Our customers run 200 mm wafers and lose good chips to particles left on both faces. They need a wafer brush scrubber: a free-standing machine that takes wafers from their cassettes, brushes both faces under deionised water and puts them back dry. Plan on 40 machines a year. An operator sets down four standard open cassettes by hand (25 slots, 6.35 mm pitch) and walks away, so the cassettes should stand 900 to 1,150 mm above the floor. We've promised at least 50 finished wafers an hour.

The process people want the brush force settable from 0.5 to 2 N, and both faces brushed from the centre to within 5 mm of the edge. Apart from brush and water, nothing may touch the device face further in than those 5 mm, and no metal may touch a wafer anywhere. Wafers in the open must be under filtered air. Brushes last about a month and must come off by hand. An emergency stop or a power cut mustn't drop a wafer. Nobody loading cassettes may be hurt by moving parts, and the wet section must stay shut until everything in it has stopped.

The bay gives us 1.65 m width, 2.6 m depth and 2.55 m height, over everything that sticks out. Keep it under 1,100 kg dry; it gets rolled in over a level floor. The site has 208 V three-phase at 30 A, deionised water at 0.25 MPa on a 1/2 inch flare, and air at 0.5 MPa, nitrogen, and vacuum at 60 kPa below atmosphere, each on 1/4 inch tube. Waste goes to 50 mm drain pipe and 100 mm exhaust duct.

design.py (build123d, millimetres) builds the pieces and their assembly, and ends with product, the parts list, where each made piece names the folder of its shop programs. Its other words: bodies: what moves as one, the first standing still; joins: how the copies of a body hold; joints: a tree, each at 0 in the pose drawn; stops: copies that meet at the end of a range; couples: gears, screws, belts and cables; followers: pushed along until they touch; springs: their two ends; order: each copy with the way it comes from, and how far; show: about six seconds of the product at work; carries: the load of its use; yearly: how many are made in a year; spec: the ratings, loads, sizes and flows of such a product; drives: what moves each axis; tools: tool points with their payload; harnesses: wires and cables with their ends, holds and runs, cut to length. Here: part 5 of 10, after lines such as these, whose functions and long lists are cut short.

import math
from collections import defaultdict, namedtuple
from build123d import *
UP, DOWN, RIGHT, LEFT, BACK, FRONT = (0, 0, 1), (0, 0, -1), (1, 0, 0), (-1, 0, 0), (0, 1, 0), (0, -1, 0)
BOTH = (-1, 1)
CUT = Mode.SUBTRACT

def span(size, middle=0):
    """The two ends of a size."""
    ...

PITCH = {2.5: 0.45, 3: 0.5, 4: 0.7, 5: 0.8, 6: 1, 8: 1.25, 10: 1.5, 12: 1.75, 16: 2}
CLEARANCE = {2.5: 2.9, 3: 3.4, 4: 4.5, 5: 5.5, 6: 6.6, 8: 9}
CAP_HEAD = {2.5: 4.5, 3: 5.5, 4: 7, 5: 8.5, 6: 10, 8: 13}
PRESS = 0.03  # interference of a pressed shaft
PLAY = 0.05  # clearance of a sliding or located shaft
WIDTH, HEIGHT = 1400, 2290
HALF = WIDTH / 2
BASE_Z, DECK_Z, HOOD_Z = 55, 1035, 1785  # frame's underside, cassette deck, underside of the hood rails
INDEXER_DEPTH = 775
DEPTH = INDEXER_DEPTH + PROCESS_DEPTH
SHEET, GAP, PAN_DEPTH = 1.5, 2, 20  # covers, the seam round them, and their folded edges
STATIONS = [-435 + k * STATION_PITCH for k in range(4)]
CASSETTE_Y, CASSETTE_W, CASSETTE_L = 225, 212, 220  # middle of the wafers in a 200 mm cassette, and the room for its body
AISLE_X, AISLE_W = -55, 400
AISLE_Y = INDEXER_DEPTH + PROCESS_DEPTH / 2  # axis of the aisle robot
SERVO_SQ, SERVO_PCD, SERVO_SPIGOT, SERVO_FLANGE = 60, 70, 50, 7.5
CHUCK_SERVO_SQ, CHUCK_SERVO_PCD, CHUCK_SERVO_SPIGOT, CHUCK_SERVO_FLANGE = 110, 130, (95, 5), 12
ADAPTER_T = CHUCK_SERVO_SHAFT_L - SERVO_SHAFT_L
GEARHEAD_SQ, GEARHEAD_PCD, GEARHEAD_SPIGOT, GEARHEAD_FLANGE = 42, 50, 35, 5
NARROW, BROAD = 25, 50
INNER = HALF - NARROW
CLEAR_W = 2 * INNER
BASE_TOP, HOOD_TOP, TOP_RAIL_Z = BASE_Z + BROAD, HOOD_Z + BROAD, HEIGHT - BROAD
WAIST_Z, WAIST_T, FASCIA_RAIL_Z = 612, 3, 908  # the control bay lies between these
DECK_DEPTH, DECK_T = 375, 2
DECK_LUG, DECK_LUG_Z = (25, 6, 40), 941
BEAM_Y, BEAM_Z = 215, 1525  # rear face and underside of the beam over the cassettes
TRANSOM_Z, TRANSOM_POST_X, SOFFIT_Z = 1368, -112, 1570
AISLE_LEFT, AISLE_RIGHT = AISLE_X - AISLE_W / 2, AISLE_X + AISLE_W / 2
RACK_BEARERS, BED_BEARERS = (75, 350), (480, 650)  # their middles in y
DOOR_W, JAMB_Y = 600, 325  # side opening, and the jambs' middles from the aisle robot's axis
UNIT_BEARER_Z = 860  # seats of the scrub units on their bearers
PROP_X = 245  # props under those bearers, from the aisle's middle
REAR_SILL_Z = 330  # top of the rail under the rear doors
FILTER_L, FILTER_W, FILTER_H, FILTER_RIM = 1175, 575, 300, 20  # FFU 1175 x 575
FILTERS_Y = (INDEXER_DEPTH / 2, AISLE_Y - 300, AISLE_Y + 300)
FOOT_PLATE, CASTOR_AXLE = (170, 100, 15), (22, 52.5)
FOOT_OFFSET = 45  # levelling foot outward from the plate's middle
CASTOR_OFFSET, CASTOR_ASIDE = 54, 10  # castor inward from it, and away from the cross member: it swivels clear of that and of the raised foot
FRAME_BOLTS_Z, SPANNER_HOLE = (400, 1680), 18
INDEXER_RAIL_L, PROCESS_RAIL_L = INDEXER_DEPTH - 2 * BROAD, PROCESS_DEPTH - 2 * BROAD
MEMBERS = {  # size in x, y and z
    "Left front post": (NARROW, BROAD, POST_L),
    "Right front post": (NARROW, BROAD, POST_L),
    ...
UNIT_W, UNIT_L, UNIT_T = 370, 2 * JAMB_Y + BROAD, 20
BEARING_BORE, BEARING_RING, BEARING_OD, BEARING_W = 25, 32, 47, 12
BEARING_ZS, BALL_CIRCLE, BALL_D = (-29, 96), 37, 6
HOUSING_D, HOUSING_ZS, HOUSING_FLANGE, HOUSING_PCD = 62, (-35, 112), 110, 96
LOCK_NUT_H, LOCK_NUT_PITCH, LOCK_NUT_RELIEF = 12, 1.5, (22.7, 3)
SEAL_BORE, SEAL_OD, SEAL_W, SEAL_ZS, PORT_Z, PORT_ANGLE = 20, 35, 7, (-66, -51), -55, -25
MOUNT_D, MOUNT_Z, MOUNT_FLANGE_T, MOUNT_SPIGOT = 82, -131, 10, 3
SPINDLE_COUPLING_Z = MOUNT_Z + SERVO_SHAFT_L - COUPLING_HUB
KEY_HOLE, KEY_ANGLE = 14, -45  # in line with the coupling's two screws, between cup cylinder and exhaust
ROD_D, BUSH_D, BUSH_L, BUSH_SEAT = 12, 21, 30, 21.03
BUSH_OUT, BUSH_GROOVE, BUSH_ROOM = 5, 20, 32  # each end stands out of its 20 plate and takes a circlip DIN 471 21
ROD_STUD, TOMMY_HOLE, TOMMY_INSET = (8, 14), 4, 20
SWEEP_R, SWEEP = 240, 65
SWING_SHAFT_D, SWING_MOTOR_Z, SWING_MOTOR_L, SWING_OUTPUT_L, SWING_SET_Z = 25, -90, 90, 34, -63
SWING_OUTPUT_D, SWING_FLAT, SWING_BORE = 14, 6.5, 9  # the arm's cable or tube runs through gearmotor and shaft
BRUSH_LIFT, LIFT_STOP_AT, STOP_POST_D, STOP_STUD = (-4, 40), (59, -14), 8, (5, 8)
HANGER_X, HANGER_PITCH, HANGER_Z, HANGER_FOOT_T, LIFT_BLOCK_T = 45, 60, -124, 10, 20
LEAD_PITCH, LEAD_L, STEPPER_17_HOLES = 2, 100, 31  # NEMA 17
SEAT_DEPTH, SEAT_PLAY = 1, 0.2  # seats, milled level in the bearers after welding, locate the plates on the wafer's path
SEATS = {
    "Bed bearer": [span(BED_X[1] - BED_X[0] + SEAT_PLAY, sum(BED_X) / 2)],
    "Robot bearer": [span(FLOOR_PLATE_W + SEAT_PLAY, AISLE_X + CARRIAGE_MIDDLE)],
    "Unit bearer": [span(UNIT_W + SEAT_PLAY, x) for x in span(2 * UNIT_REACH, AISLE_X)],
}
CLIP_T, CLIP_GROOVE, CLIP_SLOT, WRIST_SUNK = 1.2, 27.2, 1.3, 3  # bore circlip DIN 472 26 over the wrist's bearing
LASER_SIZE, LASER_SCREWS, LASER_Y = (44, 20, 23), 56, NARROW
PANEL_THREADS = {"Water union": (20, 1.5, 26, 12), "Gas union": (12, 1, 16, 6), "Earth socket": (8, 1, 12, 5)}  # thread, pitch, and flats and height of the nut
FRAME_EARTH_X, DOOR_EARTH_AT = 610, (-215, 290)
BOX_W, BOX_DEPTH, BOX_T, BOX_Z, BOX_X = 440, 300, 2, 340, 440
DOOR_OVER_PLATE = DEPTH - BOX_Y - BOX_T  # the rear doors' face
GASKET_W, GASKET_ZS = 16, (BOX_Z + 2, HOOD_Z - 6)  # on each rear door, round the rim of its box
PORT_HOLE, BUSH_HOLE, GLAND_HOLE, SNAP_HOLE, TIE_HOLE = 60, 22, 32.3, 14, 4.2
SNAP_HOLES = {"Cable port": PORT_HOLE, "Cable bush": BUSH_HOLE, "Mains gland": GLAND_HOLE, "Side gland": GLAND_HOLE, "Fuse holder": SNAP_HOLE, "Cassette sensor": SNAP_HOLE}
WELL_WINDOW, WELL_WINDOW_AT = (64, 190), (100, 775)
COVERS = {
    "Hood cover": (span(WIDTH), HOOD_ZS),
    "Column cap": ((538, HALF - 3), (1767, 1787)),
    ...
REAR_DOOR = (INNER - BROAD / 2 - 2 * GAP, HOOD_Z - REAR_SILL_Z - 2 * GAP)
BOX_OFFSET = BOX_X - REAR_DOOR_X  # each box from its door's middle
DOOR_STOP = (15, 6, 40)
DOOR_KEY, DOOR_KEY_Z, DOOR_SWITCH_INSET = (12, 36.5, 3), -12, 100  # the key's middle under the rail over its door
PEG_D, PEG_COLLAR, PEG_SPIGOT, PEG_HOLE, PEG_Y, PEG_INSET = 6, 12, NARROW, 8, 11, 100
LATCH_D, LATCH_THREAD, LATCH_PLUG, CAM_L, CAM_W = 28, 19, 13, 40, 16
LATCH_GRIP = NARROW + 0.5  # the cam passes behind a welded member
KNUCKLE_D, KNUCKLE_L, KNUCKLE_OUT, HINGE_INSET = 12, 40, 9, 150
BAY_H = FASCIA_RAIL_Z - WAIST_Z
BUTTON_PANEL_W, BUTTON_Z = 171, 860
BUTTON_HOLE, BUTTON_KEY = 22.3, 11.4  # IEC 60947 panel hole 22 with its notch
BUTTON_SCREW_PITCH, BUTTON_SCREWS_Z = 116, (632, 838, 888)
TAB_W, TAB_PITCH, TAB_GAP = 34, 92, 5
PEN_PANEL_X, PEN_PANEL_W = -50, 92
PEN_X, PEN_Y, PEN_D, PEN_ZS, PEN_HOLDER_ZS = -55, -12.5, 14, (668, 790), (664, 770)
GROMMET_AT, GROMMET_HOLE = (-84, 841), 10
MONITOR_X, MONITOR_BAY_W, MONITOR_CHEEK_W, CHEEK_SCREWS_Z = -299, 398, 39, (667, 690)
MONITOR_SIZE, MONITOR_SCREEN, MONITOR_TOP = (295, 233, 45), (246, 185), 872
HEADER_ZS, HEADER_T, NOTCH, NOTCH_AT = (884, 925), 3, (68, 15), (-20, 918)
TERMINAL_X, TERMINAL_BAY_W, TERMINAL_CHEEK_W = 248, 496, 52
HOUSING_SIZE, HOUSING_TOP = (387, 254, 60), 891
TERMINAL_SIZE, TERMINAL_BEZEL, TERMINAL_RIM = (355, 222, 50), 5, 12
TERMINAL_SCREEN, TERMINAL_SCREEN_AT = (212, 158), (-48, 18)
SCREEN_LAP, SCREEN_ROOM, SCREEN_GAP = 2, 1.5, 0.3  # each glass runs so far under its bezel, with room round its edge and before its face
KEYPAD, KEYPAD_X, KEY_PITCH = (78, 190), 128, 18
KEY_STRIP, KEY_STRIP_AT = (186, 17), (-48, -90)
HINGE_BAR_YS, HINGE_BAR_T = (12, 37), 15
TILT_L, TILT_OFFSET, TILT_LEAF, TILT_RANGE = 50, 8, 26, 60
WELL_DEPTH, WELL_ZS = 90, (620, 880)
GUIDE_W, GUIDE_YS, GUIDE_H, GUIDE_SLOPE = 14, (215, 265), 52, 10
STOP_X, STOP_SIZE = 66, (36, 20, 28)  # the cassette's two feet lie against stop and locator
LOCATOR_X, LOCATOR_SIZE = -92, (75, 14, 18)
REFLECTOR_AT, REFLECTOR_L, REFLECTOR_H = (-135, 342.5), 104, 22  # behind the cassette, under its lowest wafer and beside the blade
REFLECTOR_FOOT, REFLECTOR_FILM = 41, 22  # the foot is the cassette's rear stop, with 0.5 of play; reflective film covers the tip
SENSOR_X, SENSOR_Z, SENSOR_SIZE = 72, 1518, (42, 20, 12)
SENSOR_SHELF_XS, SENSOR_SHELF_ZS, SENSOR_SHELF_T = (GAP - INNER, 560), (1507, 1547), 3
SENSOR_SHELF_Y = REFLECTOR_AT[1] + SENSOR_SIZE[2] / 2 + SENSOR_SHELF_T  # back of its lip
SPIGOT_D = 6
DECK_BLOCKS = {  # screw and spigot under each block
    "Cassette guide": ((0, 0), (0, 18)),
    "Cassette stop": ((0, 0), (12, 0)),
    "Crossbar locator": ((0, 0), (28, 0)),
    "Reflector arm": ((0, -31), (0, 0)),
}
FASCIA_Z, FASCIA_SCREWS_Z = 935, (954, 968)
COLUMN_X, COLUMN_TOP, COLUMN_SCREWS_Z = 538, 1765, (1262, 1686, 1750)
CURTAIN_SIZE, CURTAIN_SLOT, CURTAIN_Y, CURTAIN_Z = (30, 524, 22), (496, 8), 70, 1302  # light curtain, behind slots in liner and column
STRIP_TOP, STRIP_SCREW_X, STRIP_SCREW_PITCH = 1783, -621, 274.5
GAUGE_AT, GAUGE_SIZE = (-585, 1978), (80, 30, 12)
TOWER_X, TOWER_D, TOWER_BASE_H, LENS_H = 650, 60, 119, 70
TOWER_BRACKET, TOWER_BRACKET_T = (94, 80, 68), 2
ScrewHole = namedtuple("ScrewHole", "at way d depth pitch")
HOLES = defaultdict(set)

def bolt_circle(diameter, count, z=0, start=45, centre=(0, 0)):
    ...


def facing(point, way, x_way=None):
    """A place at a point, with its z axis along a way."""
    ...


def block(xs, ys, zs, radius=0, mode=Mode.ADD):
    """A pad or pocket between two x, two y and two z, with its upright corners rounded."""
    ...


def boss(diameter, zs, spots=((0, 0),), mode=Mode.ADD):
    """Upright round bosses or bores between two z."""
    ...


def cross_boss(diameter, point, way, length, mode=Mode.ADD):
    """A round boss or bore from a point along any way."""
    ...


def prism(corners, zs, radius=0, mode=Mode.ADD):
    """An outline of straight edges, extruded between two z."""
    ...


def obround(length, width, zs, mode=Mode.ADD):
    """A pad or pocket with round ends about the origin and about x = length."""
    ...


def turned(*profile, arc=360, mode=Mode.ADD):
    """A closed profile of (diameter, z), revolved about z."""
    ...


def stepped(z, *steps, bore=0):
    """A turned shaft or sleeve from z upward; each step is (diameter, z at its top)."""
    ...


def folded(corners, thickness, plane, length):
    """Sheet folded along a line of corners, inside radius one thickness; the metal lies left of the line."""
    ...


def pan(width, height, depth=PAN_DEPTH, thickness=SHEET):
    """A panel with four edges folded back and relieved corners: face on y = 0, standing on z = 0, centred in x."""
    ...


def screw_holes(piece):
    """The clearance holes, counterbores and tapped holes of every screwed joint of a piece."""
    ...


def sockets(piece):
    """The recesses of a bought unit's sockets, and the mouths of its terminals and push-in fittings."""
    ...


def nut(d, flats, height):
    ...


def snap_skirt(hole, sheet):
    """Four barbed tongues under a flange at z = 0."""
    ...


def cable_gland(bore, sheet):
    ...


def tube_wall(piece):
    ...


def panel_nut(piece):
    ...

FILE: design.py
def make_electrical_door():
    with BuildPart() as door:
        pan(*REAR_DOOR)
        with BuildSketch(Plane.XZ), Locations((-BOX_OFFSET, 140), (-BOX_OFFSET, REAR_DOOR[1] - 300)), GridLocations(130, 18, 3, 7):
            SlotOverall(110, 6)  # vents
        extrude(amount=-SHEET, mode=CUT)
        screw_holes("Electrical door")
    return door.part


def make_door_stop():
    with BuildPart() as lug:
        Box(*DOOR_STOP)
    return lug.part


def make_panel_peg():
    top = GAP + 14
    with BuildPart() as peg:
        stepped(-PEG_SPIGOT, (PEG_HOLE + 2.5 * PRESS, 0), (PEG_COLLAR, GAP), (PEG_D, top))
        for end, size in ((0, 0.5), (-1, 1.5)):
            chamfer(peg.edges().sort_by(Axis.Z)[end], size)
    return peg.part

def make_latch_barrel():
    with BuildPart() as barrel:
        turned((LATCH_PLUG + 0.1, -22), (LATCH_THREAD, -22), (LATCH_THREAD, 0), (LATCH_D, 0), (LATCH_D, 1.5), (LATCH_D - 6, 4), (LATCH_PLUG + 0.1, 4))
        boss(CAM_W + 0.1, (0, 4), mode=CUT)
    return barrel.part


def make_latch_nut():
    return nut(LATCH_THREAD, 24, 5)


def make_latch_plug():
    with BuildPart() as plug:
        stepped(-LATCH_GRIP, (CAM_W, -22.05), (LATCH_PLUG, PLAY), (CAM_W, 3.5))
        block(span(CAM_W), span(2.2), (0.5, 3.5), mode=CUT)
        boss(4, (-LATCH_GRIP, 8 - LATCH_GRIP), mode=CUT)
    return plug.part


def make_latch_cam():
    with BuildPart() as cam:
        obround(CAM_L - CAM_W / 2, CAM_W, (-3, 0))
        stepped(-5.5, (8, -3), (4, 6))  # its captive screw
    return cam.part


def hinge_knuckle(zs):
    """Half a weld-on hinge: a barrel of drop section, whose foot lies toward +y on either of two faces."""
    boss(KNUCKLE_D, zs)
    tip = KNUCKLE_OUT * math.sqrt(2)
    prism([(-5, 0), (5, 0), (5, tip - 5), (0, tip), (-5, tip - 5)], zs)


def make_hinge_pin_half():
    with BuildPart() as half:
        hinge_knuckle((-KNUCKLE_L, 0))
        boss(7, (0, 25))
    return half.part


def make_hinge_socket_half():
    with BuildPart() as half:
        hinge_knuckle((0, KNUCKLE_L))
        boss(7.1, (0, 27), mode=CUT)
    return half.part


def interlock(piece, width):
    """Hangs behind the rail over an opening; drawing the door's key out forces its contacts open."""
    with BuildPart() as switch:
        block(span(width), (NARROW, NARROW + 20), (-32, 24), 3)
        block(span(DOOR_KEY[0] + 4), (NARROW, NARROW + 15), span(DOOR_KEY[2] + 2 * GAP + 1, DOOR_KEY_Z), mode=CUT)  # the key enters wherever the door hangs in its seam
        screw_holes(piece)
        sockets(piece)
    return switch.part


def make_door_switch():
    return interlock("Door switch", 44)


def make_door_lock():
    return interlock("Door lock", 80)


def make_door_key():
    width, length, thickness = DOOR_KEY
    with BuildPart() as key:
        block(span(width), (0, length), span(thickness))
        block(span(2 * width), (0, thickness), span(10))
        block(span(width / 2), span(6, length - 6), span(thickness), mode=CUT)
    return key.part


def make_door_gasket():
    """As the shut door presses it."""
    width, height = BOX_W + BOX_T, GASKET_ZS[1] - GASKET_ZS[0] - GASKET_W
    with BuildPart() as gasket:
        for grow, mode in ((GASKET_W, Mode.ADD), (-GASKET_W, CUT)):
            block(span(width + grow), (SHEET, DOOR_OVER_PLATE - BOX_DEPTH), span(height + grow), mode=mode)
    return gasket.part


# ---------------------------------------------------------------- Control bay


def bay_panel(piece, width, tabs):
    """A pan whose top edge is cut back to tabs."""
    edges = [-width / 2, *[x for tab in tabs for x in span(TAB_W, tab)], width / 2]
    with BuildPart() as panel:
        pan(width, BAY_H)
        for xs in zip(edges[::2], edges[1::2]):
            block(xs, (0, PAN_DEPTH), (BAY_H - TAB_GAP, BAY_H), mode=CUT)
        screw_holes(piece)
    return panel.part


def make_button_panel():
    return bay_panel("Button panel", BUTTON_PANEL_W, span(TAB_PITCH))


def make_pen_panel():
    return bay_panel("Pen panel", PEN_PANEL_W, [0])


def hat(piece, width, depth, brim, zs, window, window_at):
    """A hat section with its brims on y = 0, and a window in its back for the cables."""
    inner, outer = width / 2, width / 2 + brim
    with BuildPart() as section:
        folded([(-outer, 0), (-inner, 0), (-inner, depth), (inner, depth), (inner, 0), (outer, 0)], BOX_T, Plane.XY.offset(zs[0]), zs[1] - zs[0])
        with BuildSketch(Plane.XZ), Locations(window_at):
            RectangleRounded(*window, 15)
        extrude(amount=-2 * depth, mode=CUT)
        screw_holes(piece)
    return section.part


def make_button_box():
    return hat("Button box", BUTTON_SCREW_PITCH - 24, 60, 22, (BUTTON_SCREWS_Z[0] - 10, BUTTON_SCREWS_Z[-1] + 10), (60, 50), (0, BUTTON_Z))


def make_monitor_well():
    return hat("Monitor well", MONITOR_BAY_W - 2 * MONITOR_CHEEK_W, WELL_DEPTH, 32, WELL_ZS, WELL_WINDOW, WELL_WINDOW_AT)


def make_terminal_well():
    return hat("Terminal well", TERMINAL_BAY_W - 2 * TERMINAL_CHEEK_W, WELL_DEPTH, 32, (WELL_ZS[0] + 16, WELL_ZS[1]), WELL_WINDOW, WELL_WINDOW_AT)


def make_monitor_cheek():
    with BuildPart() as cheek:
        folded([(PAN_DEPTH, BAY_H), (0, BAY_H), (0, 0), (PAN_DEPTH, 0)], SHEET, Plane.YZ.offset(-MONITOR_CHEEK_W / 2), MONITOR_CHEEK_W)
        screw_holes("Monitor cheek")
    return cheek.part


def make_terminal_cheek():
    top = BAY_H - HINGE_BAR_T
    with BuildPart() as cheek:
        folded([(HINGE_BAR_YS[1], top), (0, top), (0, 0), (PAN_DEPTH, 0)], SHEET, Plane.YZ.offset(-TERMINAL_CHEEK_W / 2), TERMINAL_CHEEK_W)
        block(span(TERMINAL_CHEEK_W - 12), (0, SHEET), (8, 22), mode=CUT)
        screw_holes("Terminal cheek")
    return cheek.part


def make_monitor_header():
    x, y = NOTCH_AT[0], NOTCH_AT[1] - HEADER_ZS[0]
    with BuildPart() as header:
        block(span(MONITOR_BAY_W), (0, HEADER_ZS[1] - HEADER_ZS[0]), (0, HEADER_T), 1)
        with BuildSketch():
            with BuildLine():
                ThreePointArc((x - NOTCH[0] / 2, y), (x, y - NOTCH[1]), (x + NOTCH[0] / 2, y))
                Line((x + NOTCH[0] / 2, y), (x - NOTCH[0] / 2, y))
            make_face()
        extrude(amount=HEADER_T, mode=CUT)
        screw_holes("Monitor header")
    return header.part


def make_hinge_bar():
    with BuildPart() as bar:
        block(span(TERMINAL_BAY_W), HINGE_BAR_YS, (-HINGE_BAR_T, 0))
        screw_holes("Hinge bar")
    return bar.part


def make_terminal_housing():
    width, height, depth = HOUSING_SIZE
    relief = 2 * SHEET + 0.5
    with BuildPart() as housing:
        folded([(-width / 2, depth), (-width / 2, 0), (width / 2, 0), (width / 2, depth)], SHEET, Plane.XY.offset(relief), height - relief)
        folded([(0, 10), (0, 0), (depth, 0)], SHEET, Plane.YZ.offset(relief - width / 2), width - 2 * relief)
        opening = [side - 2 * TERMINAL_RIM + 1 for side in TERMINAL_SIZE[:2]]
        block(span(opening[0]), (0, SHEET), span(opening[1], height / 2), mode=CUT)
        screw_holes("Terminal housing")
    return housing.part


def make_tilt_hinge_weld_leaf():
    """About the x axis: the outer knuckles and the pin, with the leaf upward."""
    with BuildPart() as leaf:
        block(span(TILT_L), (-TILT_OFFSET, -2), (0, TILT_LEAF - 6))
        cross_boss(12, (-TILT_L / 2, 0, 0), RIGHT, TILT_L)
        cross_boss(13, (-12.1, 0, 0), RIGHT, 24.2, CUT)
        cross_boss(6, (-TILT_L / 2, 0, 0), RIGHT, TILT_L)
    return leaf.part


def make_tilt_hinge_screw_leaf():
    with BuildPart() as leaf:
        block(span(TILT_L), (0, TILT_LEAF), (-TILT_OFFSET, -2))
        cross_boss(13, (-TILT_L / 2, 0, 0), RIGHT, TILT_L, CUT)
        cross_boss(12, (-12, 0, 0), RIGHT, 24)
        block(span(24), (0, 10), (-TILT_OFFSET, -2))
        cross_boss(6.05, (-TILT_L / 2, 0, 0), RIGHT, TILT_L, CUT)
        screw_holes("Tilt hinge screw leaf")
    return leaf.part


def screen_block(size, margin, zs, middle=(0, 0), mode=Mode.ADD):
    """A display's active area with a margin all round."""
    block(*[span(side + 2 * margin, at) for side, at in zip(size, middle)], zs, mode=mode)


def make_monitor_case():
    width, height, depth = MONITOR_SIZE
    with BuildPart() as case:
        block(span(width), span(height), (-depth, 0), 3)
        screen_block(MONITOR_SCREEN, 0, (-5, 0), mode=CUT)
        screen_block(MONITOR_SCREEN, SCREEN_LAP + SCREEN_ROOM, (-7, SCREEN_GAP - 5), mode=CUT)
        screw_holes("Monitor case")
        sockets("Monitor case")
    return case.part


def make_monitor_screen():
    with BuildPart() as screen:
        screen_block(MONITOR_SCREEN, SCREEN_LAP, (-7, -5))
    return screen.part


def terminal_keys(mode):
    zs = (TERMINAL_BEZEL, TERMINAL_BEZEL + 4)
    with Locations((KEYPAD_X, 42, sum(zs) / 2)), GridLocations(KEY_PITCH, KEY_PITCH, 3, 4):
        Box(12, 12, 4, mode=mode)
    block(span(2 * KEY_PITCH + 12, KEYPAD_X), span(12, -4), zs, mode=mode)  # enter key
    boss(14, zs, [(KEYPAD_X, -44)], mode)
    with Locations((*KEY_STRIP_AT, TERMINAL_BEZEL + 1)), GridLocations(26, 0, 7, 1):
        Box(16, 5, 2, mode=mode)


def make_terminal_case():
    width, height, depth = TERMINAL_SIZE
    with BuildPart() as case:
        block(span(width), span(height), (0, TERMINAL_BEZEL), 3)
        block(span(width - 2 * TERMINAL_RIM), span(height - 2 * TERMINAL_RIM), (-depth, 0), 3)
        screen_block(TERMINAL_SCREEN, 0, (3, TERMINAL_BEZEL), TERMINAL_SCREEN_AT, CUT)
        screen_block(TERMINAL_SCREEN, SCREEN_LAP + SCREEN_ROOM, (1, 3 + SCREEN_GAP), TERMINAL_SCREEN_AT, CUT)
        terminal_keys(Mode.ADD)
        screw_holes("Terminal case")
        sockets("Terminal case")
    return case.part


def make_terminal_screen():
    with BuildPart() as screen:
        screen_block(TERMINAL_SCREEN, SCREEN_LAP, (1, 3), TERMINAL_SCREEN_AT)
    return screen.part


def make_terminal_keypad():
    with BuildPart() as keypad:
        block(span(KEYPAD[0], KEYPAD_X), span(KEYPAD[1]), (TERMINAL_BEZEL, TERMINAL_BEZEL + 1), 2)
        terminal_keys(CUT)
    return keypad.part


def make_terminal_key_strip():
    with BuildPart() as strip:
        block(*map(span, KEY_STRIP, KEY_STRIP_AT), (TERMINAL_BEZEL, TERMINAL_BEZEL + 1), 2)
        terminal_keys(CUT)
    return strip.part


def button_barrel():
    stepped(-14, (22, 0), (30, 8), bore=14.1)


def contact_block(piece):
    """Locks on the button's barrel and clamps the panel."""
    with BuildPart() as contacts:
        block(span(40), span(30), (-45, 0), 2)
        boss(3, (0, SHEET - 0.1), [(0, BUTTON_KEY)])
        boss(22, (-20, SHEET), mode=CUT)
        sockets(piece)
    return contacts.part


def make_stop_button_body():
    with BuildPart() as body:
        button_barrel()
    return body.part


def make_stop_button_head():
    with BuildPart() as head:
        stepped(-10, (14, 12), (44, 24))
        fillet(head.edges().sort_by(Axis.Z)[-1], 7)
        boss(16, (23, 24), mode=CUT)
    return head.part


def make_stop_contacts():
    return contact_block("Stop contacts")


def make_stop_guard():
    with BuildPart() as guard:
        stepped(0, (80, 28), bore=BUTTON_HOLE)
        boss(74, (2, 28), mode=CUT)
    return guard.part


def make_pause_button_body():
    with BuildPart() as body:
        button_barrel()
        turned((30, 0), (70, 0), (66, 16), (58, 16), (52, 2), (30, 2))
    return body.part


def make_pause_button_head():
    with BuildPart() as head:
        stepped(-10, (14, 12), (36, 18))
        fillet(head.edges().sort_by(Axis.Z)[-1], 4)
    return head.part


def make_button_contacts():
    return contact_block("Button contacts")


def make_reset_button_body():
    with BuildPart() as body:
        button_barrel()
    return body.part


def make_reset_button_head():
    with BuildPart() as head:
        stepped(-10, (14, 12), (24, 15))
        fillet(head.edges().sort_by(Axis.Z)[-1], 1)
    return head.part


def make_pen_holder():
    height = PEN_HOLDER_ZS[1] - PEN_HOLDER_ZS[0]
    with BuildPart() as holder:
        block(span(30), span(-2 * PEN_Y), (-height, 0), 2)
        boss(PEN_D + 0.5, (-height, 0), mode=CUT)
        screw_holes("Pen holder")
    return holder.part


def make_light_pen():
    tip, tail = (z - PEN_HOLDER_ZS[1] for z in PEN_ZS)
    with BuildPart() as pen:
        turned((0, tip), (8, tip), (PEN_D, tip + 8), (PEN_D, 0), (18, 0), (18, 8), (8, tail), (0, tail))
    return pen.part


def make_grommet():
    with BuildPart() as grommet:
        stepped(-SHEET - 2, (GROMMET_HOLE + 1.5, -SHEET), (GROMMET_HOLE, 0), (16, 3), bore=6)
    return grommet.part


# ---------------------------------------------------------------- Deck, loading opening and hood


def make_deck():
    with BuildPart() as deck:
        folded([(DECK_DEPTH, 0), (0, 0), (0, FASCIA_Z - DECK_Z)], DECK_T, Plane.YZ.offset(GAP - INNER), CLEAR_W - 2 * GAP)
        screw_holes("Deck")
    return deck.part


def deck_spigot(piece):
    """It keeps the block from turning on its screw."""
    boss(SPIGOT_D - 0.2, (-DECK_T, 0), [DECK_BLOCKS[piece][1]])
    screw_holes(piece)


def make_cassette_guide():
    """Its top slopes down toward the cassette, at +x."""
    with BuildPart() as guide:
        block(span(GUIDE_W), span(GUIDE_YS[1] - GUIDE_YS[0]), (0, GUIDE_H))
        chamfer(guide.edges().group_by(Axis.Z)[-1].sort_by(Axis.X)[-1], GUIDE_SLOPE)
        deck_spigot("Cassette guide")
    return guide.part


def deck_block(piece, size):
    with BuildPart() as part:
        block(span(size[0]), span(size[1]), (0, size[2]))
        chamfer(part.edges().filter_by(Axis.X).group_by(Axis.Z)[-1], 2)
        deck_spigot(piece)
    return part.part


def make_cassette_stop():
    return deck_block("Cassette stop", STOP_SIZE)


def make_crossbar_locator():
    return deck_block("Crossbar locator", LOCATOR_SIZE)


def make_reflector_arm():
    """Its foot stops the cassette; the film on its tip returns the beam that looks for a wafer standing out of its slot."""
    with BuildPart() as arm:
        prism([(-8, -39), (8, -39), (8, -7), (REFLECTOR_L, -7), (REFLECTOR_L, 7), (-8, 7)], (0, REFLECTOR_H), 6.5)
        block((REFLECTOR_FOOT, REFLECTOR_L), span(14), (0, REFLECTOR_H - 5), mode=CUT)
        deck_spigot("Reflector arm")
    return arm.part


def make_cassette_sensor():
    with BuildPart() as sensor:
        stepped(-30, (10, 0), (18, 12))
        fillet(sensor.edges().sort_by(Axis.Z)[-1], 3)
        add(snap_skirt(SNAP_HOLE, DECK_T))
        sockets("Cassette sensor")
    return sensor.part


def make_wafer_sensor():
    with BuildPart() as sensor:
        block(*map(span, SENSOR_SIZE[:2]), (0, SENSOR_SIZE[2]), 2)
        cross_boss(9, (0, 0, SENSOR_SIZE[2] / 2), FRONT, SENSOR_SIZE[1] / 2 + 1)  # lens
        screw_holes("Wafer sensor")
        sockets("Wafer sensor")
    return sensor.part


def make_sensor_shelf():
    """Its lip holds the sensors in the reflectors' plane; the clean air falls through its windows."""
    (left, right), depth, drop = SENSOR_SHELF_XS, SENSOR_SHELF_Y - BEAM_Y, SENSOR_SHELF_ZS[0] - SENSOR_SHELF_ZS[1]
    relief = 2 * SENSOR_SHELF_T + 0.5
    with BuildPart() as shelf:
        folded([(depth, drop), (depth, 0), (0, 0)], SENSOR_SHELF_T, Plane.YZ.offset(left + relief), right - left - relief)
        folded([(left + BROAD, 0), (left, 0), (left, drop)], SENSOR_SHELF_T, Plane.XZ.offset(relief - depth), depth - relief)
        for station in STATIONS:
            block(span(CASSETTE_W, station), (NARROW, depth - NARROW), (-SENSOR_SHELF_T, 0), 10, CUT)
        screw_holes("Sensor shelf")
    return shelf.part


def make_front_column():
    rear = BEAM_Y - NARROW - GAP
    with BuildPart() as column:
        folded([(INNER - GAP - COLUMN_X, rear), (0, rear), (0, -SHEET), (HALF - 3 - COLUMN_X, -SHEET)], SHEET, Plane.XY, COLUMN_TOP - DECK_Z)
        block((0, 2 * SHEET + 0.5), (-SHEET, rear), (HOOD_Z - NARROW - 1 - DECK_Z, HOOD_Z), mode=CUT)  # passes under the strip rail
        block((0, HALF), (0, rear), (HOOD_Z - NARROW - 1 - DECK_Z, HOOD_Z), mode=CUT)
        with BuildSketch(Plane.YZ) as slot, Locations((CURTAIN_Y, CURTAIN_Z - DECK_Z)):
            SlotOverall(*CURTAIN_SLOT, rotation=90)
        extrude(slot.sketch, SHEET, mode=CUT)
        screw_holes("Front column")
    return column.part


def make_light_curtain():
    """Its lenses look through the face at z = 0."""
    with BuildPart() as bar:
        block(*map(span, CURTAIN_SIZE[:2]), (0, CURTAIN_SIZE[2]))
        block(span(CURTAIN_SLOT[1] + 4), span(CURTAIN_SLOT[0]), (0, 0.5), mode=CUT)
        screw_holes("Light curtain")
        sockets("Light curtain")
    return bar.part


def make_laser_sensor():
    length, width, height = LASER_SIZE
    with BuildPart() as sensor:
        block(span(LASER_SCREWS + 10), span(width), (0, BOX_T), 2)
        block(span(length), span(width), (0, height), 2)
        block(span(length - 14), span(width - 10), (height - 0.5, height), mode=CUT)  # window
        screw_holes("Laser sensor")
    return sensor.part


def make_strip_panel():
    """Face, soffit and a lip on the sensor beam."""
    lip = BEAM_Y - NARROW - SHEET
    with BuildPart() as panel:
        corners = [(-SHEET, STRIP_TOP - SOFFIT_Z), (-SHEET, 0), (lip, 0), (lip, -38)]
        folded(corners, SHEET, Plane.YZ.offset(GAP - INNER), INNER + COLUMN_X - 2 * GAP)
        screw_holes("Strip panel")
    return panel.part


def make_filter_gauge():
    width, height, depth = GAUGE_SIZE
    with BuildPart() as gauge:
        block(span(width), span(height), (0, depth), 4)
        block(span(44), span(14), (depth - 1, depth), mode=CUT)
        screw_holes("Filter gauge")
        sockets("Filter gauge")
    return gauge.part


def make_tower_bracket():
    with BuildPart() as bracket:
        pan(*TOWER_BRACKET, TOWER_BRACKET_T)
        screw_holes("Tower bracket")
    return bracket.part


def make_tower_base():
    with BuildPart() as base:
        stepped(0, (TOWER_D + 4, 10), (TOWER_D, TOWER_BASE_H))
        with Locations((0, 0, 20)), PolarLocations(TOWER_D / 2, 4, -120, 60, endpoint=True):
            Box(8, 5, 12, mode=CUT)  # the buzzer's slots
        screw_holes("Tower base")
        sockets("Tower base")
    return base.part


def tower_lens():
    with BuildPart() as lens:
        stepped(0, (TOWER_D - 3, 2), (TOWER_D, LENS_H), bore=TOWER_D - 12)
    return lens.part


def make_green_lens():
    return tower_lens()


def make_amber_lens():
    return tower_lens()


def make_red_lens():
    return tower_lens()


def make_tower_cap():
    with BuildPart() as cap:
        boss(TOWER_D, (0, 13))
        fillet(cap.edges().sort_by(Axis.Z)[-1], 5)
    return cap.part


def make_side_gland():
    return cable_gland(21, SHEET)


def make_fan_switch():
    with BuildPart() as switch:
        block(span(30), span(48), (0, 21), 2)
        block(span(14), span(26), (21, 25))
        screw_holes("Fan switch")
        sockets("Fan switch")
    return switch.part


def make_earth_socket():
    with BuildPart() as socket:
        stepped(-10, (PANEL_THREADS["Earth socket"][0], 0), (14, 10), bore=4)
    return socket.part


def make_earth_socket_nut():
    return panel_nut("Earth socket")


# ---------------------------------------------------------------- Parts list, joints and order of assembly

PLACES = defaultdict(list)
BODY_OF = {}
TAPPED = defaultdict(list)
JOINS, JOINTS, STOPS, COUPLES, FOLLOWERS, SPRINGS, DRIVES, TOOLS, HARNESSES = ([] for _ in range(9))


def piece_of(copy):
    return copy.rpartition("-")[0]


def place_of(copy):
    piece, _, number = copy.rpartition("-")
    return PLACES[piece][int(number) - 1]


def folder_of(piece):
    return piece.lower().replace(" ", "_")


def rounded(vector, digits=4):
    return tuple(round(value, digits) + 0.0 for value in vector)


def listed(copies):
    return [copies] if isinstance(copies, str) else list(copies)


def copies(piece, shape):
    return [place * shape for place in PLACES[piece]]


class Module:
    """A sub-assembly: its place in the machine, the body that it moves with, and its steps in order."""

    def __init__(self, name, place=Location(), body="frame", steps=None):
        self.name, self.place, self.body = name, place, body
        self.steps = [] if steps is None else steps

    def at(self, place=Location(), body=None):
        """The same sub-assembly from another origin, or for another body."""
        return Module(self.name, self.place * place, body or self.body, self.steps)

    def aside(self, name, place=Location(), body=None):
        """A sub-assembly that is built on the bench and then mounted."""
        return Module(name, self.place * place, body or self.body)

    def point(self, point):
        return rounded((self.place * Pos(*point)).position)

    def way(self, way):
        return rounded((self.place * Pos(*way)).position - self.place.position, 6)

    def step(self, put, way, travel, **more):
        """One step: along a way, or along a list of moves from its place outward."""
        how = {"path": [self.way(move) for move in way]} if isinstance(way, list) else {"from": self.way(way), "travel": travel}
        self.steps.append({"put": put, **how, **more})

    def latest(self):
        return self.steps[-1]["put"][0]

    def copy(self, piece, place, body=None):
        PLACES[piece].append(self.place * place)
        name = f"{piece}-{len(PLACES[piece])}"
        BODY_OF[name] = body or self.body
        return name

    def put(self, piece, place=Location(), way=UP, travel=100, body=None, **joins):
        name = self.copy(piece, place, body)
        self.step([name], way, travel)
        join(name, **joins)
        return name

    def unit(self, parts, place=Location(), way=UP, travel=100):
        """A bought unit in one step; parts: {piece: body}."""
        names = [self.copy(piece, place, body) for piece, body in parts.items()]
        self.step(names, way, travel)
        return names

    def mount(self, module, way=UP, travel=100, **more):
        self.steps.append({"group": module.name, "steps": module.steps})
        self.step(["@" + module.name], way, travel, **more)

    def hole(self, copy, spot, way, d, start, depth, pitch=0):
        """A hole in a copy that runs against the way, beginning a distance behind the spot."""
        piece = piece_of(copy)
        local = Module(piece, place_of(copy).inverse() * self.place)
        mouth = Vector(spot) - Vector(way) * start
        HOLES[piece].add(ScrewHole(rounded(local.point(mouth), 3), rounded(local.way(-Vector(way))), d, round(depth, 2), pitch))
        if pitch:
            thread = tapped(d, rounded(local.point(mouth), 3), rounded(local.point(mouth - Vector(way) * depth), 3), pitch)
            if thread not in TAPPED[piece]:
                TAPPED[piece].append(thread)

    def screw(self, size, spots, way, through, into, grip, sink=0, wall=None, nut=False, out=None):
        """Screws that enter at the spots from a way, sunk so deep, and clamp a grip; they end in a blind thread, a tapped wall or a nut."""
        head, thread = size.split()
        d, length = (float(value) for value in thread[1:].split("x"))
        for spot in spots:
            seat = Vector(spot) - Vector(way) * sink
            drawn = sink + length + 2
            self.put(f"{head} screw {thread}", facing(seat, way), [Vector(way) * drawn, *(out if isinstance(out, list) else [out])] if out else way, drawn, BODY_OF[into])
            for copy in listed(through) + [into] * nut:
                self.hole(copy, spot, way, CLEARANCE[d], 0, sink + grip)
            if sink:
                self.hole(listed(through)[0], spot, way, CAP_HEAD[d] + 1, 0, sink)
            if nut:
                self.put(f"Nut M{d:g}", facing(seat - Vector(way) * grip, -Vector(way)), -Vector(way), drawn + BROAD, BODY_OF[into])
            else:
                self.hole(into, spot, way, d, sink + grip, wall or length - grip + 2 * PITCH[d], PITCH[d])

    def set_screw(self, size, tip, way, hub, wall, travel=0):
        """A set screw through the wall of a hub, with its tip on a shaft's flat."""
        d, length = (float(value) for value in size[1:].split("x"))
        self.hole(hub, tip, way, d, -wall, wall + 0.5, PITCH[d])
        return self.put(f"Set screw {size}", facing(Vector(tip) + Vector(way) * length, way), way, travel or wall + 10, BODY_OF[hub])

    def stud(self, piece, spot, way, into, d, depth, pitch=None, travel=40):
        """A piece that is screwed in by its own thread, which points to its -z."""
        self.hole(into, spot, way, d, 0, depth, pitch or PITCH[d])
        return self.put(piece, facing(spot, way), way, travel, BODY_OF[into])

    def snap_in(self, piece, spot, way, sheet, thickness=BOX_T, travel=12):
        """A bushing or a panel fitting that snaps into its hole."""
        self.hole(sheet, spot, way, SNAP_HOLES[piece], 0, thickness)
        return self.put(piece, facing(spot, way), way, travel, snap=sheet)

    def bulkhead(self, piece, spot, way, sheet, thickness):
        """A threaded fitting through a plain hole, with its nut behind the sheet."""
        self.hole(sheet, spot, way, PANEL_THREADS[piece][0] + 0.4, 0, thickness)
        self.put(piece, facing(spot, way), way, 40)
        self.put(piece + " nut", facing(Vector(spot) - Vector(way) * thickness, -Vector(way)), -Vector(way), 40)

    def joint(self, kind, name, on, point, axis, limits=None, **more):
        """A hinge or slide; the body that it moves has its name."""
        limit = {"range": list(limits)} if limits else {}
        JOINTS.append({"name": name, "type": kind, "on": on, "moves": name, "at": self.point(point), "axis": self.way(axis), **limit, **more})


def join(copy, **joins):
    for kind, others in joins.items():
        JOINS.extend([copy, other, kind] for other in listed(others))


def stop(joint, value, moving, fixed):
    STOPS.append({"joint": joint, "at": value, "between": [moving, fixed]})


def drive(joint, motor, rated, peak, speed, brake=False):
    DRIVES.append({"joint": joint, "by": list(motor), "rated": rated, "peak": peak, "speed": speed, "brake": brake})


def couple(follows, driver, ratio, between, **more):
    COUPLES.append({"follows": follows, "drive": driver, "ratio": ratio, "between": list(between), **more})


def tapped(d, start, end, pitch=None):
    return {"male": False, "d": d, "pitch": pitch or PITCH[d], "from": start, "to": end}


def threaded(d, start, end, pitch=None):
    """An outside thread along a piece's z axis."""
    return [{"male": True, "d": d, "pitch": pitch or PITCH[d], "from": (0, 0, start), "to": (0, 0, end)}]


def stud_thread(d, length, pitch=None):
    return threaded(d, -2 * (pitch or PITCH[d]), -length, pitch)


machine = Module("machine")
process_frame = machine.aside("process frame")


POST_SIDES = (-HALF, LEFT), (INNER, RIGHT)
FRAME = {}  # each welded copy, with its lowest and highest corner


def weld_in(module, piece, corner, way, turn=Location()):
    """A frame member by its lowest corner, TIG welded to all that it butts against."""
    half = Vector(MEMBERS[piece]) / 2
    middle = Vector(module.point(Vector(corner) + half))
    low, high = tuple(middle - half), tuple(middle + half)
    seams = []
    for other, (other_low, other_high) in FRAME.items():
        laps = sorted(min(b, d) - max(a, c) for a, b, c, d in zip(low, high, other_low, other_high))
        if abs(laps[0]) < 0.01 and laps[1] > 4 and (low[1] < INDEXER_DEPTH) == (other_low[1] < INDEXER_DEPTH):
            seams.append(other)
    name = module.put(piece, Pos(Vector(corner) + half) * turn, way, 60, weld=seams)
    FRAME[name] = low, high
    return name


def in_weldment(module):
    """The same place, for what is welded to the process frame before that is polished and mounted."""
    return process_frame.at(module.place)


def member_at(module, point):
    """The frame member in which a point lies."""
    where = module.point(point)
    return next(name for name, (low, high) in FRAME.items() if all(a < v < b for a, v, b in zip(low, where, high)))


def screw_to_frame(module, size, spots, way, through, grip, sink=0, out=None):
    """Screws through a cover or plate into whichever members lie behind it."""
    rows = defaultdict(list)
    for spot in spots:
        rows[member_at(module, Vector(spot) - Vector(way) * (sink + grip + 1))].append(spot)
    for member, row in rows.items():
        module.screw(size, row, way, through, member, grip, sink, tube_wall(piece_of(member)), out=out)


def fit_feet(frame, rows):
    """A foot plate with its levelling foot in each corner of a frame; the cabinet's own corners have castors."""
    length, width, thickness = FOOT_PLATE
    for side in BOTH:
        for y, hand in zip(rows, (side, -side)):  # a plate of the other hand is the same one turned over
            corner = frame.at(Pos(side * (INNER - length / 2), y + width / 2, BASE_TOP - thickness) * Rot(Z=90 - 90 * side))
            plate = weld_in(corner, "Foot plate", (-length / 2, -width / 2, 0), DOWN, Rot(X=90 - 90 * hand))
            foot, castor = (FOOT_OFFSET, 0), (-CASTOR_OFFSET, hand * CASTOR_ASIDE)
            face, way = (0, DOWN) if hand > 0 else (thickness, UP)
            for spot, d in ((foot, 16), (castor, 12)):
                corner.hole(plate, (*spot, face), way, d, 0, thickness, PITCH[d])
            corner.put("Levelling foot", facing((*foot, 0), DOWN), DOWN, 40)
            if abs(y - INDEXER_DEPTH) > 2 * width:
                corner.unit({"Castor fork": None, "Castor wheel": None}, facing((*castor, 0), DOWN, RIGHT), DOWN)


def both_sides(module, y):
    """The left side, then the right one as the same turned half round about (0, y)."""
    return [module.at(Pos(0, y) * Rot(Z=turn)) for turn in (0, 180)]


def weld_indexer_frame():
    frame = machine.aside("indexer frame")
    rear = INDEXER_DEPTH - BROAD
    weld_in(frame, "Front sill", (-INNER, 0, BASE_Z), UP)
    weld_in(frame, "Left front post", (-HALF, 0, BASE_Z), LEFT)
    weld_in(frame, "Right front post", (INNER, 0, BASE_Z), RIGHT)
    for side in both_sides(frame, INDEXER_DEPTH / 2):
        for piece, z in (("edge", BASE_Z), ("seam", DECK_Z - BROAD), ("seam", HOOD_Z), ("edge", TOP_RAIL_Z)):
            weld_in(side, f"Indexer {piece} rail", (-HALF, -INDEXER_RAIL_L / 2, z), LEFT)
    for x, way in POST_SIDES:
        weld_in(frame, "Indexer rear post", (x, rear, BASE_Z), BACK)
        weld_in(frame, "Window post", (x, BEAM_Y - BROAD, DECK_Z), way)
    weld_in(frame, "Window bar", (-HALF, BEAM_Y, TRANSOM_Z), LEFT)
    for piece, y in zip(("Rack bearer", "Rack bearer", "Bed bearer", "Bed bearer"), RACK_BEARERS + BED_BEARERS):
        weld_in(frame, piece, (-INNER, y - BROAD / 2, BASE_Z + SEAT_DEPTH * (piece in SEATS)), DOWN)
    weld_in(frame, "Waist angle", (-INNER, 0, WAIST_Z - NARROW), FRONT, Rot(X=180))
    for piece, z in (("Fascia rail", FASCIA_RAIL_Z), ("Strip rail", HOOD_Z - NARROW), ("Hood rail", HOOD_Z), ("Top rail", TOP_RAIL_Z)):
        weld_in(frame, piece, (-INNER, 0, z), FRONT)
    weld_in(frame, "Deck rail", (-INNER, DECK_DEPTH - BROAD, DECK_Z - DECK_T - NARROW), BACK)
    beam = weld_in(frame, "Sensor beam", (-INNER, BEAM_Y - NARROW, BEAM_Z), BACK)
    frame.put("Sensor shelf", Pos(0, BEAM_Y, SENSOR_SHELF_ZS[1]), BACK, weld=beam)
    for side in BOTH:
        weld_in(frame, "Cross rail", (-INNER, FILTERS_Y[0] + side * (FILTER_W - NARROW) / 2 - NARROW / 2, HOOD_Z), UP)
    weld_in(frame, "Top rail", (-INNER, INDEXER_DEPTH - NARROW, TOP_RAIL_Z), UP)
    for x in (-INNER, INNER - DECK_LUG[0]):
        weld_in(frame, "Deck lug", (x, DECK_T, DECK_LUG_Z), FRONT)
    fit_feet(frame, (RACK_BEARERS[0] + BROAD / 2, BED_BEARERS[1] + BROAD / 2))
    frame.put("Pit wall", facing((0, DECK_DEPTH, sum(COVERS["Pit wall"][1]) / 2), BACK, LEFT), BACK, 60, weld=["Rack bearer-2", "Deck rail-1"])
    machine.mount(frame)


def weld_process_frame():
    frame, front, rear = process_frame, INDEXER_DEPTH, DEPTH - NARROW
    weld_in(frame, "Cross rail", (-INNER, front, BASE_Z), UP)
    for x, way in POST_SIDES:
        weld_in(frame, "Joint post", (x, front, BASE_Z), way)
    for side in both_sides(frame, AISLE_Y):
        for piece, z in (("base", BASE_Z), ("seam", HOOD_Z), ("top", TOP_RAIL_Z)):
            weld_in(side, f"Process {piece} rail", (-HALF, -PROCESS_RAIL_L / 2, z), LEFT)
        for y in span(2 * JAMB_Y, -BROAD / 2):
            weld_in(side, "Jamb", (-HALF, y, BASE_TOP), LEFT)
        for piece, y in (("Short rail", -PROCESS_RAIL_L / 2), ("Door sill", -DOOR_W / 2), ("Short rail", DOOR_W / 2 + BROAD)):
            weld_in(side, piece, (-HALF, y, UNIT_BEARER_Z - BROAD), LEFT)
    for x in (-HALF, INNER):
        weld_in(frame, "Rear post", (x, DEPTH - BROAD, BASE_Z), BACK)
    for y, way in zip(span(2 * JAMB_Y, AISLE_Y - BROAD / 2), (FRONT, BACK)):
        weld_in(frame, "Robot bearer", (-INNER, y, BASE_Z + SEAT_DEPTH), DOWN)
        weld_in(frame, "Unit bearer", (-INNER, y, UNIT_BEARER_Z - BROAD + SEAT_DEPTH), UP)
        for x in span(2 * PROP_X, AISLE_X - BROAD / 2):
            weld_in(frame, "Unit prop", (x, y, BASE_TOP + SEAT_DEPTH), way)
    for y in FILTERS_Y[1:]:
        for side in BOTH:
            weld_in(frame, "Cross rail", (-INNER, y + side * (FILTER_W - NARROW) / 2 - NARROW / 2, HOOD_Z), UP)
    for piece, x, z in (
        ("Cross rail", -INNER, HOOD_Z),
        ("Top rail", -INNER, TOP_RAIL_Z),
        ("Aisle post", AISLE_LEFT - NARROW, BASE_TOP),
        ("Aisle post", AISLE_RIGHT, BASE_TOP),
        ("Left transom", -INNER, TRANSOM_Z),
        ("Aisle transom", AISLE_LEFT, TRANSOM_Z),
        ("Right transom", AISLE_RIGHT + NARROW, TRANSOM_Z),
        ("Transom post", TRANSOM_POST_X, TRANSOM_Z + NARROW),
    ):
        weld_in(frame, piece, (x, front, z), FRONT)
    for piece, z in (("Cross rail", BASE_Z), ("Cross rail", REAR_SILL_Z - BROAD), ("Hood rail", HOOD_Z), ("Top rail", TOP_RAIL_Z)):
        weld_in(frame, piece, (-INNER, rear, z), BACK, Rot(Z=180))
    weld_in(frame, "Rear mullion", (-BROAD / 2, rear, REAR_SILL_Z), BACK)
    fit_feet(frame, (front + NARROW, rear - FOOT_PLATE[1]))
    for y, z, way in ((DEPTH, BASE_Z + NARROW, BACK), (rear, REAR_SILL_Z - 30, FRONT)):  # for the building's earth, and for the machine's
        frame.put("Earth stud", facing((FRAME_EARTH_X, y, z), way, LEFT), way, weld=member_at(frame, (0, rear + 1, z)))
    machine.mount(frame, BACK)
    wall = tube_wall("Joint post")
    for x in span(WIDTH - NARROW):
        near, far = (member_at(machine, (x, y, DECK_Z)) for y in span(BROAD, front))
        for z in FRAME_BOLTS_Z:  # each bolt clamps the two walls that meet; key and spanner pass the far ones
            machine.hole(near, (x, front - BROAD, z), FRONT, SPANNER_HOLE, 0, wall)
            machine.hole(far, (x, front + BROAD, z), BACK, SPANNER_HOLE, 0, wall)
            machine.screw("Cap M6x12", [(x, front - wall, z)], FRONT, near, far, 2 * wall, nut=True, out=(0, -BROAD, 0))


def fit_cylinder(module, kind, size, name, place, way, out):
    """An air cylinder as drawn in or run out, and the slide that it drives."""
    pair = [module.copy(f"{kind} cylinder", place), module.copy(f"{kind} cylinder rod", place * Pos(Z=(out - 1) * size.stroke), name)]
    module.step(pair, way, 80)
    module.at(place).joint("slide", name, "frame", (0, 0, -6), DOWN if out else UP, (0, size.stroke))
    for end in (0, size.stroke):
        stop(name, end, pair[1], pair[0])
    force = round(0.5 * math.pi / 4 * (size.piston**2 - size.rod**2))  # at 0.5 MPa
    drive(name, pair, force, force, 100)
    return pair

def bolt_cylinder(unit, screw, size, spot, body, plate):
    """Through its whole length from below, so that it comes off under the tub."""
    spots = [(spot[0] + offset, spot[1] + offset, -UNIT_T - size.length) for offset in span(size.pitch)]
    unit.screw(screw, spots, DOWN, body, plate, size.length)


def fit_ball_bush(module, plate, x, y, underside):
    """Between two circlips; a demountable retaining compound fills the slip fit, so that it can't rock or fret in the aluminium."""
    bush = module.put("Ball bush", Pos(x, y, underside - BUSH_OUT), glue=plate)
    for z, way in ((underside - CLIP_T, DOWN), (underside + BUSH_L - 2 * BUSH_OUT, UP)):
        module.put("Bush circlip", Pos(x, y, z) * Rot(Z=math.copysign(90, y)), way, 20, snap=bush)


def fit_small_servo(unit, name, mount, shaft):
    hub = unit.put("Spindle coupling", Pos(Z=SPINDLE_COUPLING_Z) * Rot(Z=180 + KEY_ANGLE), DOWN, body=name, clamp=shaft)
    bench = unit.aside(name + " servo", Pos(Z=MOUNT_Z) * Rot(Z=180))
    servo = bench.unit({"Servo motor": None, "Servo shaft": name})
    bench.put("Slinger ring", Pos(Z=MOUNT_SPIGOT), body=name, press=servo[1])
    unit.mount(bench, DOWN)
    join(hub, clamp=servo[1])
    unit.screw("Cap M5x16", bolt_circle(SERVO_PCD, 4, MOUNT_Z - SERVO_FLANGE), DOWN, servo[0], mount, SERVO_FLANGE)
    drive(name, servo, 1.27, 3.8, 18000)


def fit_chuck_servo(unit, name, mount, shaft):
    """Pin chuck, spindle and wafer have 12.5 times the inertia of its rotor."""
    hub = unit.put("Chuck coupling", Pos(Z=SPINDLE_COUPLING_Z) * Rot(Z=180 + KEY_ANGLE), DOWN, body=name, clamp=shaft)
    adapter, web = unit.put("Motor adapter", Pos(Z=MOUNT_Z), DOWN), ADAPTER_T - CHUCK_SERVO_SPIGOT[1] - 0.5
    unit.screw("Cap M5x20", bolt_circle(SERVO_PCD, 4, MOUNT_Z - web), DOWN, adapter, mount, 11.5, web - 11.5)
    servo = unit.unit({"Chuck servo motor": None, "Chuck servo shaft": name}, Pos(Z=MOUNT_Z - ADAPTER_T) * Rot(Z=180), DOWN)
    join(hub, clamp=servo[1])
    spots = bolt_circle(CHUCK_SERVO_PCD, 4, MOUNT_Z - ADAPTER_T - CHUCK_SERVO_FLANGE)
    unit.screw("Cap M8x35", spots, DOWN, servo[0], adapter, CHUCK_SERVO_FLANGE, wall=ADAPTER_T)
    drive(name, servo, 4, 10, 18000)


def fit_spindle(unit, name, plate, fit_servo):
    """Housing, bearings, spindle and vacuum seals as one cartridge from below, then coupling and servo."""
    bench = unit.aside(name)
    housing = bench.put("Spindle housing")
    bearing = {"Spindle bearing outer": None, "Spindle bearing inner": name}
    upper = bench.unit(bearing, Pos(Z=BEARING_ZS[1]), DOWN, 160)
    join(upper[0], glue=housing)  # the lower ring slides, over the wave washer
    bench.put("Bearing spacer", Pos(Z=BEARING_ZS[0] + BEARING_W), DOWN, 160, name)
    lower = bench.unit(bearing, Pos(Z=BEARING_ZS[0]), DOWN)
    shaft = bench.put("Spindle", travel=250, body=name, press=[upper[1], lower[1]])
    bench.put("Lock nut", Pos(Z=BEARING_ZS[0] - LOCK_NUT_H), DOWN, body=name)
    bench.put("Wave washer", Pos(Z=HOUSING_ZS[0] + MOUNT_SPIGOT), DOWN)
    sealed = bench.aside(name + " seals")
    mount = sealed.put("Motor mount", Rot(Z=KEY_ANGLE))
    for place, way in ((Pos(Z=SEAL_ZS[0] + SEAL_W) * Rot(X=180), DOWN), (Pos(Z=SEAL_ZS[1]), UP)):
        sealed.put("Lip seal", place, way, press=mount)
    port = sealed.at(Rot(Z=PORT_ANGLE))
    port.stud("Water fitting", (MOUNT_D / 2, 0, PORT_Z), RIGHT, mount, 5, 8)
    port.hole(mount, (MOUNT_D / 2, 0, PORT_Z), RIGHT, 4.2, 0, MOUNT_D / 2)
    bench.mount(sealed, DOWN)
    unit.mount(bench, DOWN, 200)
    under = HOUSING_ZS[0] - MOUNT_FLANGE_T
    unit.screw("Cap M6x35", bolt_circle(HOUSING_PCD, 4, under), DOWN, [mount, housing], plate, -UNIT_T - under)
    unit.joint("hinge", name, "frame", (0, 0, BEARING_ZS[1]), UP)
    fit_servo(unit, name, mount, shaft)


def fit_swing_drive(module, name, seat, side, **more):
    """Gearmotor and upright shaft; the arm swings toward the wafer."""
    motor = module.unit({"Swing gearmotor": None, "Swing output": name}, Pos(Z=SWING_MOTOR_Z), DOWN)
    module.screw("Cap M3x10", bolt_circle(GEARHEAD_PCD, 2, SWING_MOTOR_Z - GEARHEAD_FLANGE), DOWN, motor[0], seat, GEARHEAD_FLANGE)
    shaft = module.put("Swing shaft", body=name)
    module.set_screw("M4x6", (-SWING_FLAT, 0, SWING_SET_Z), LEFT, shaft, SWING_SHAFT_D / 2 - SWING_FLAT, 30)
    module.joint("hinge", name, module.body, (0, 0, SWING_MOTOR_Z), (0, 0, -side), (0, SWEEP), **more)
    drive(name, motor, 3.5, 8.3, 60)
    return shaft


def fit_brush_lift(pivot, name, plate):
    """A block on two hanger rods, raised by a lead screw, carries the swing drive."""
    lift, rotor = name + " brush lift", name + " lead screw"
    rods = {y: pivot.stud("Hanger rod", (HANGER_X, y, -UNIT_T), DOWN, plate, ROD_STUD[0], UNIT_T) for y in span(HANGER_PITCH)}
    rider = pivot.aside(lift + " block", body=lift)
    carriage = rider.put("Brush lift block", Pos(Z=SWING_MOTOR_Z))
    for y in rods:
        fit_ball_bush(rider, carriage, HANGER_X, y, SWING_MOTOR_Z)
    lead_nut = rider.put("Lead nut", Pos(HANGER_X, 0, SWING_MOTOR_Z), DOWN)
    rider.screw("Cap M3x10", [(x, 0, SWING_MOTOR_Z - 3.5) for x in span(16, HANGER_X)], DOWN, lead_nut, carriage, 3.5)
    shaft = fit_swing_drive(rider, name + " brush swing", carriage, 1, after={lift: BRUSH_LIFT[1]})
    pivot.mount(rider, DOWN, 300)
    bench = pivot.aside(lift)
    foot = bench.put("Hanger foot", Pos(HANGER_X, 0, HANGER_Z))
    motor = bench.unit({"Lead motor": None, "Lead screw": rotor}, Pos(HANGER_X, 0, HANGER_Z - HANGER_FOOT_T), DOWN, 120)
    bench.screw("Cap M3x10", [(HANGER_X + offset, offset, HANGER_Z) for offset in span(STEPPER_17_HOLES)], UP, foot, motor[0], 6, HANGER_FOOT_T - 6)
    hard_stop = bench.stud("Hard stop", (*LIFT_STOP_AT, HANGER_Z), UP, foot, STOP_STUD[0], HANGER_FOOT_T)
    pivot.mount(bench, DOWN, 120)
    for y, rod in rods.items():
        pivot.screw("Cap M6x20", [(HANGER_X, y, HANGER_Z - HANGER_FOOT_T)], DOWN, foot, rod, HANGER_FOOT_T)
    pivot.joint("slide", lift, "frame", (HANGER_X, y, SWING_MOTOR_Z + LIFT_BLOCK_T / 2), UP, BRUSH_LIFT)
    pivot.joint("hinge", rotor, "frame", (HANGER_X, 0, HANGER_Z - HANGER_FOOT_T), DOWN)
    couple(rotor, lift, 360 / LEAD_PITCH, (motor[1], lead_nut), unit=True)
    stop(lift, BRUSH_LIFT[0], carriage, hard_stop)
    stop(lift, BRUSH_LIFT[1], carriage, plate)
    drive(lift, motor, 200, 300, 20)
    return shaft


def fit_jet_drive(pivot, name, plate):
    bench = pivot.aside(name + " jet drive")
    stool = bench.put("Jet motor stool", Pos(Z=SWING_MOTOR_Z))
    shaft = fit_swing_drive(bench, name + " jet swing", stool, -1)
    pivot.mount(bench, DOWN, 300)
    pivot.screw("Cap M5x20", bolt_circle(GEARHEAD_PCD, 2), UP, plate, stool, 10, UNIT_T - 10)
    return shaft
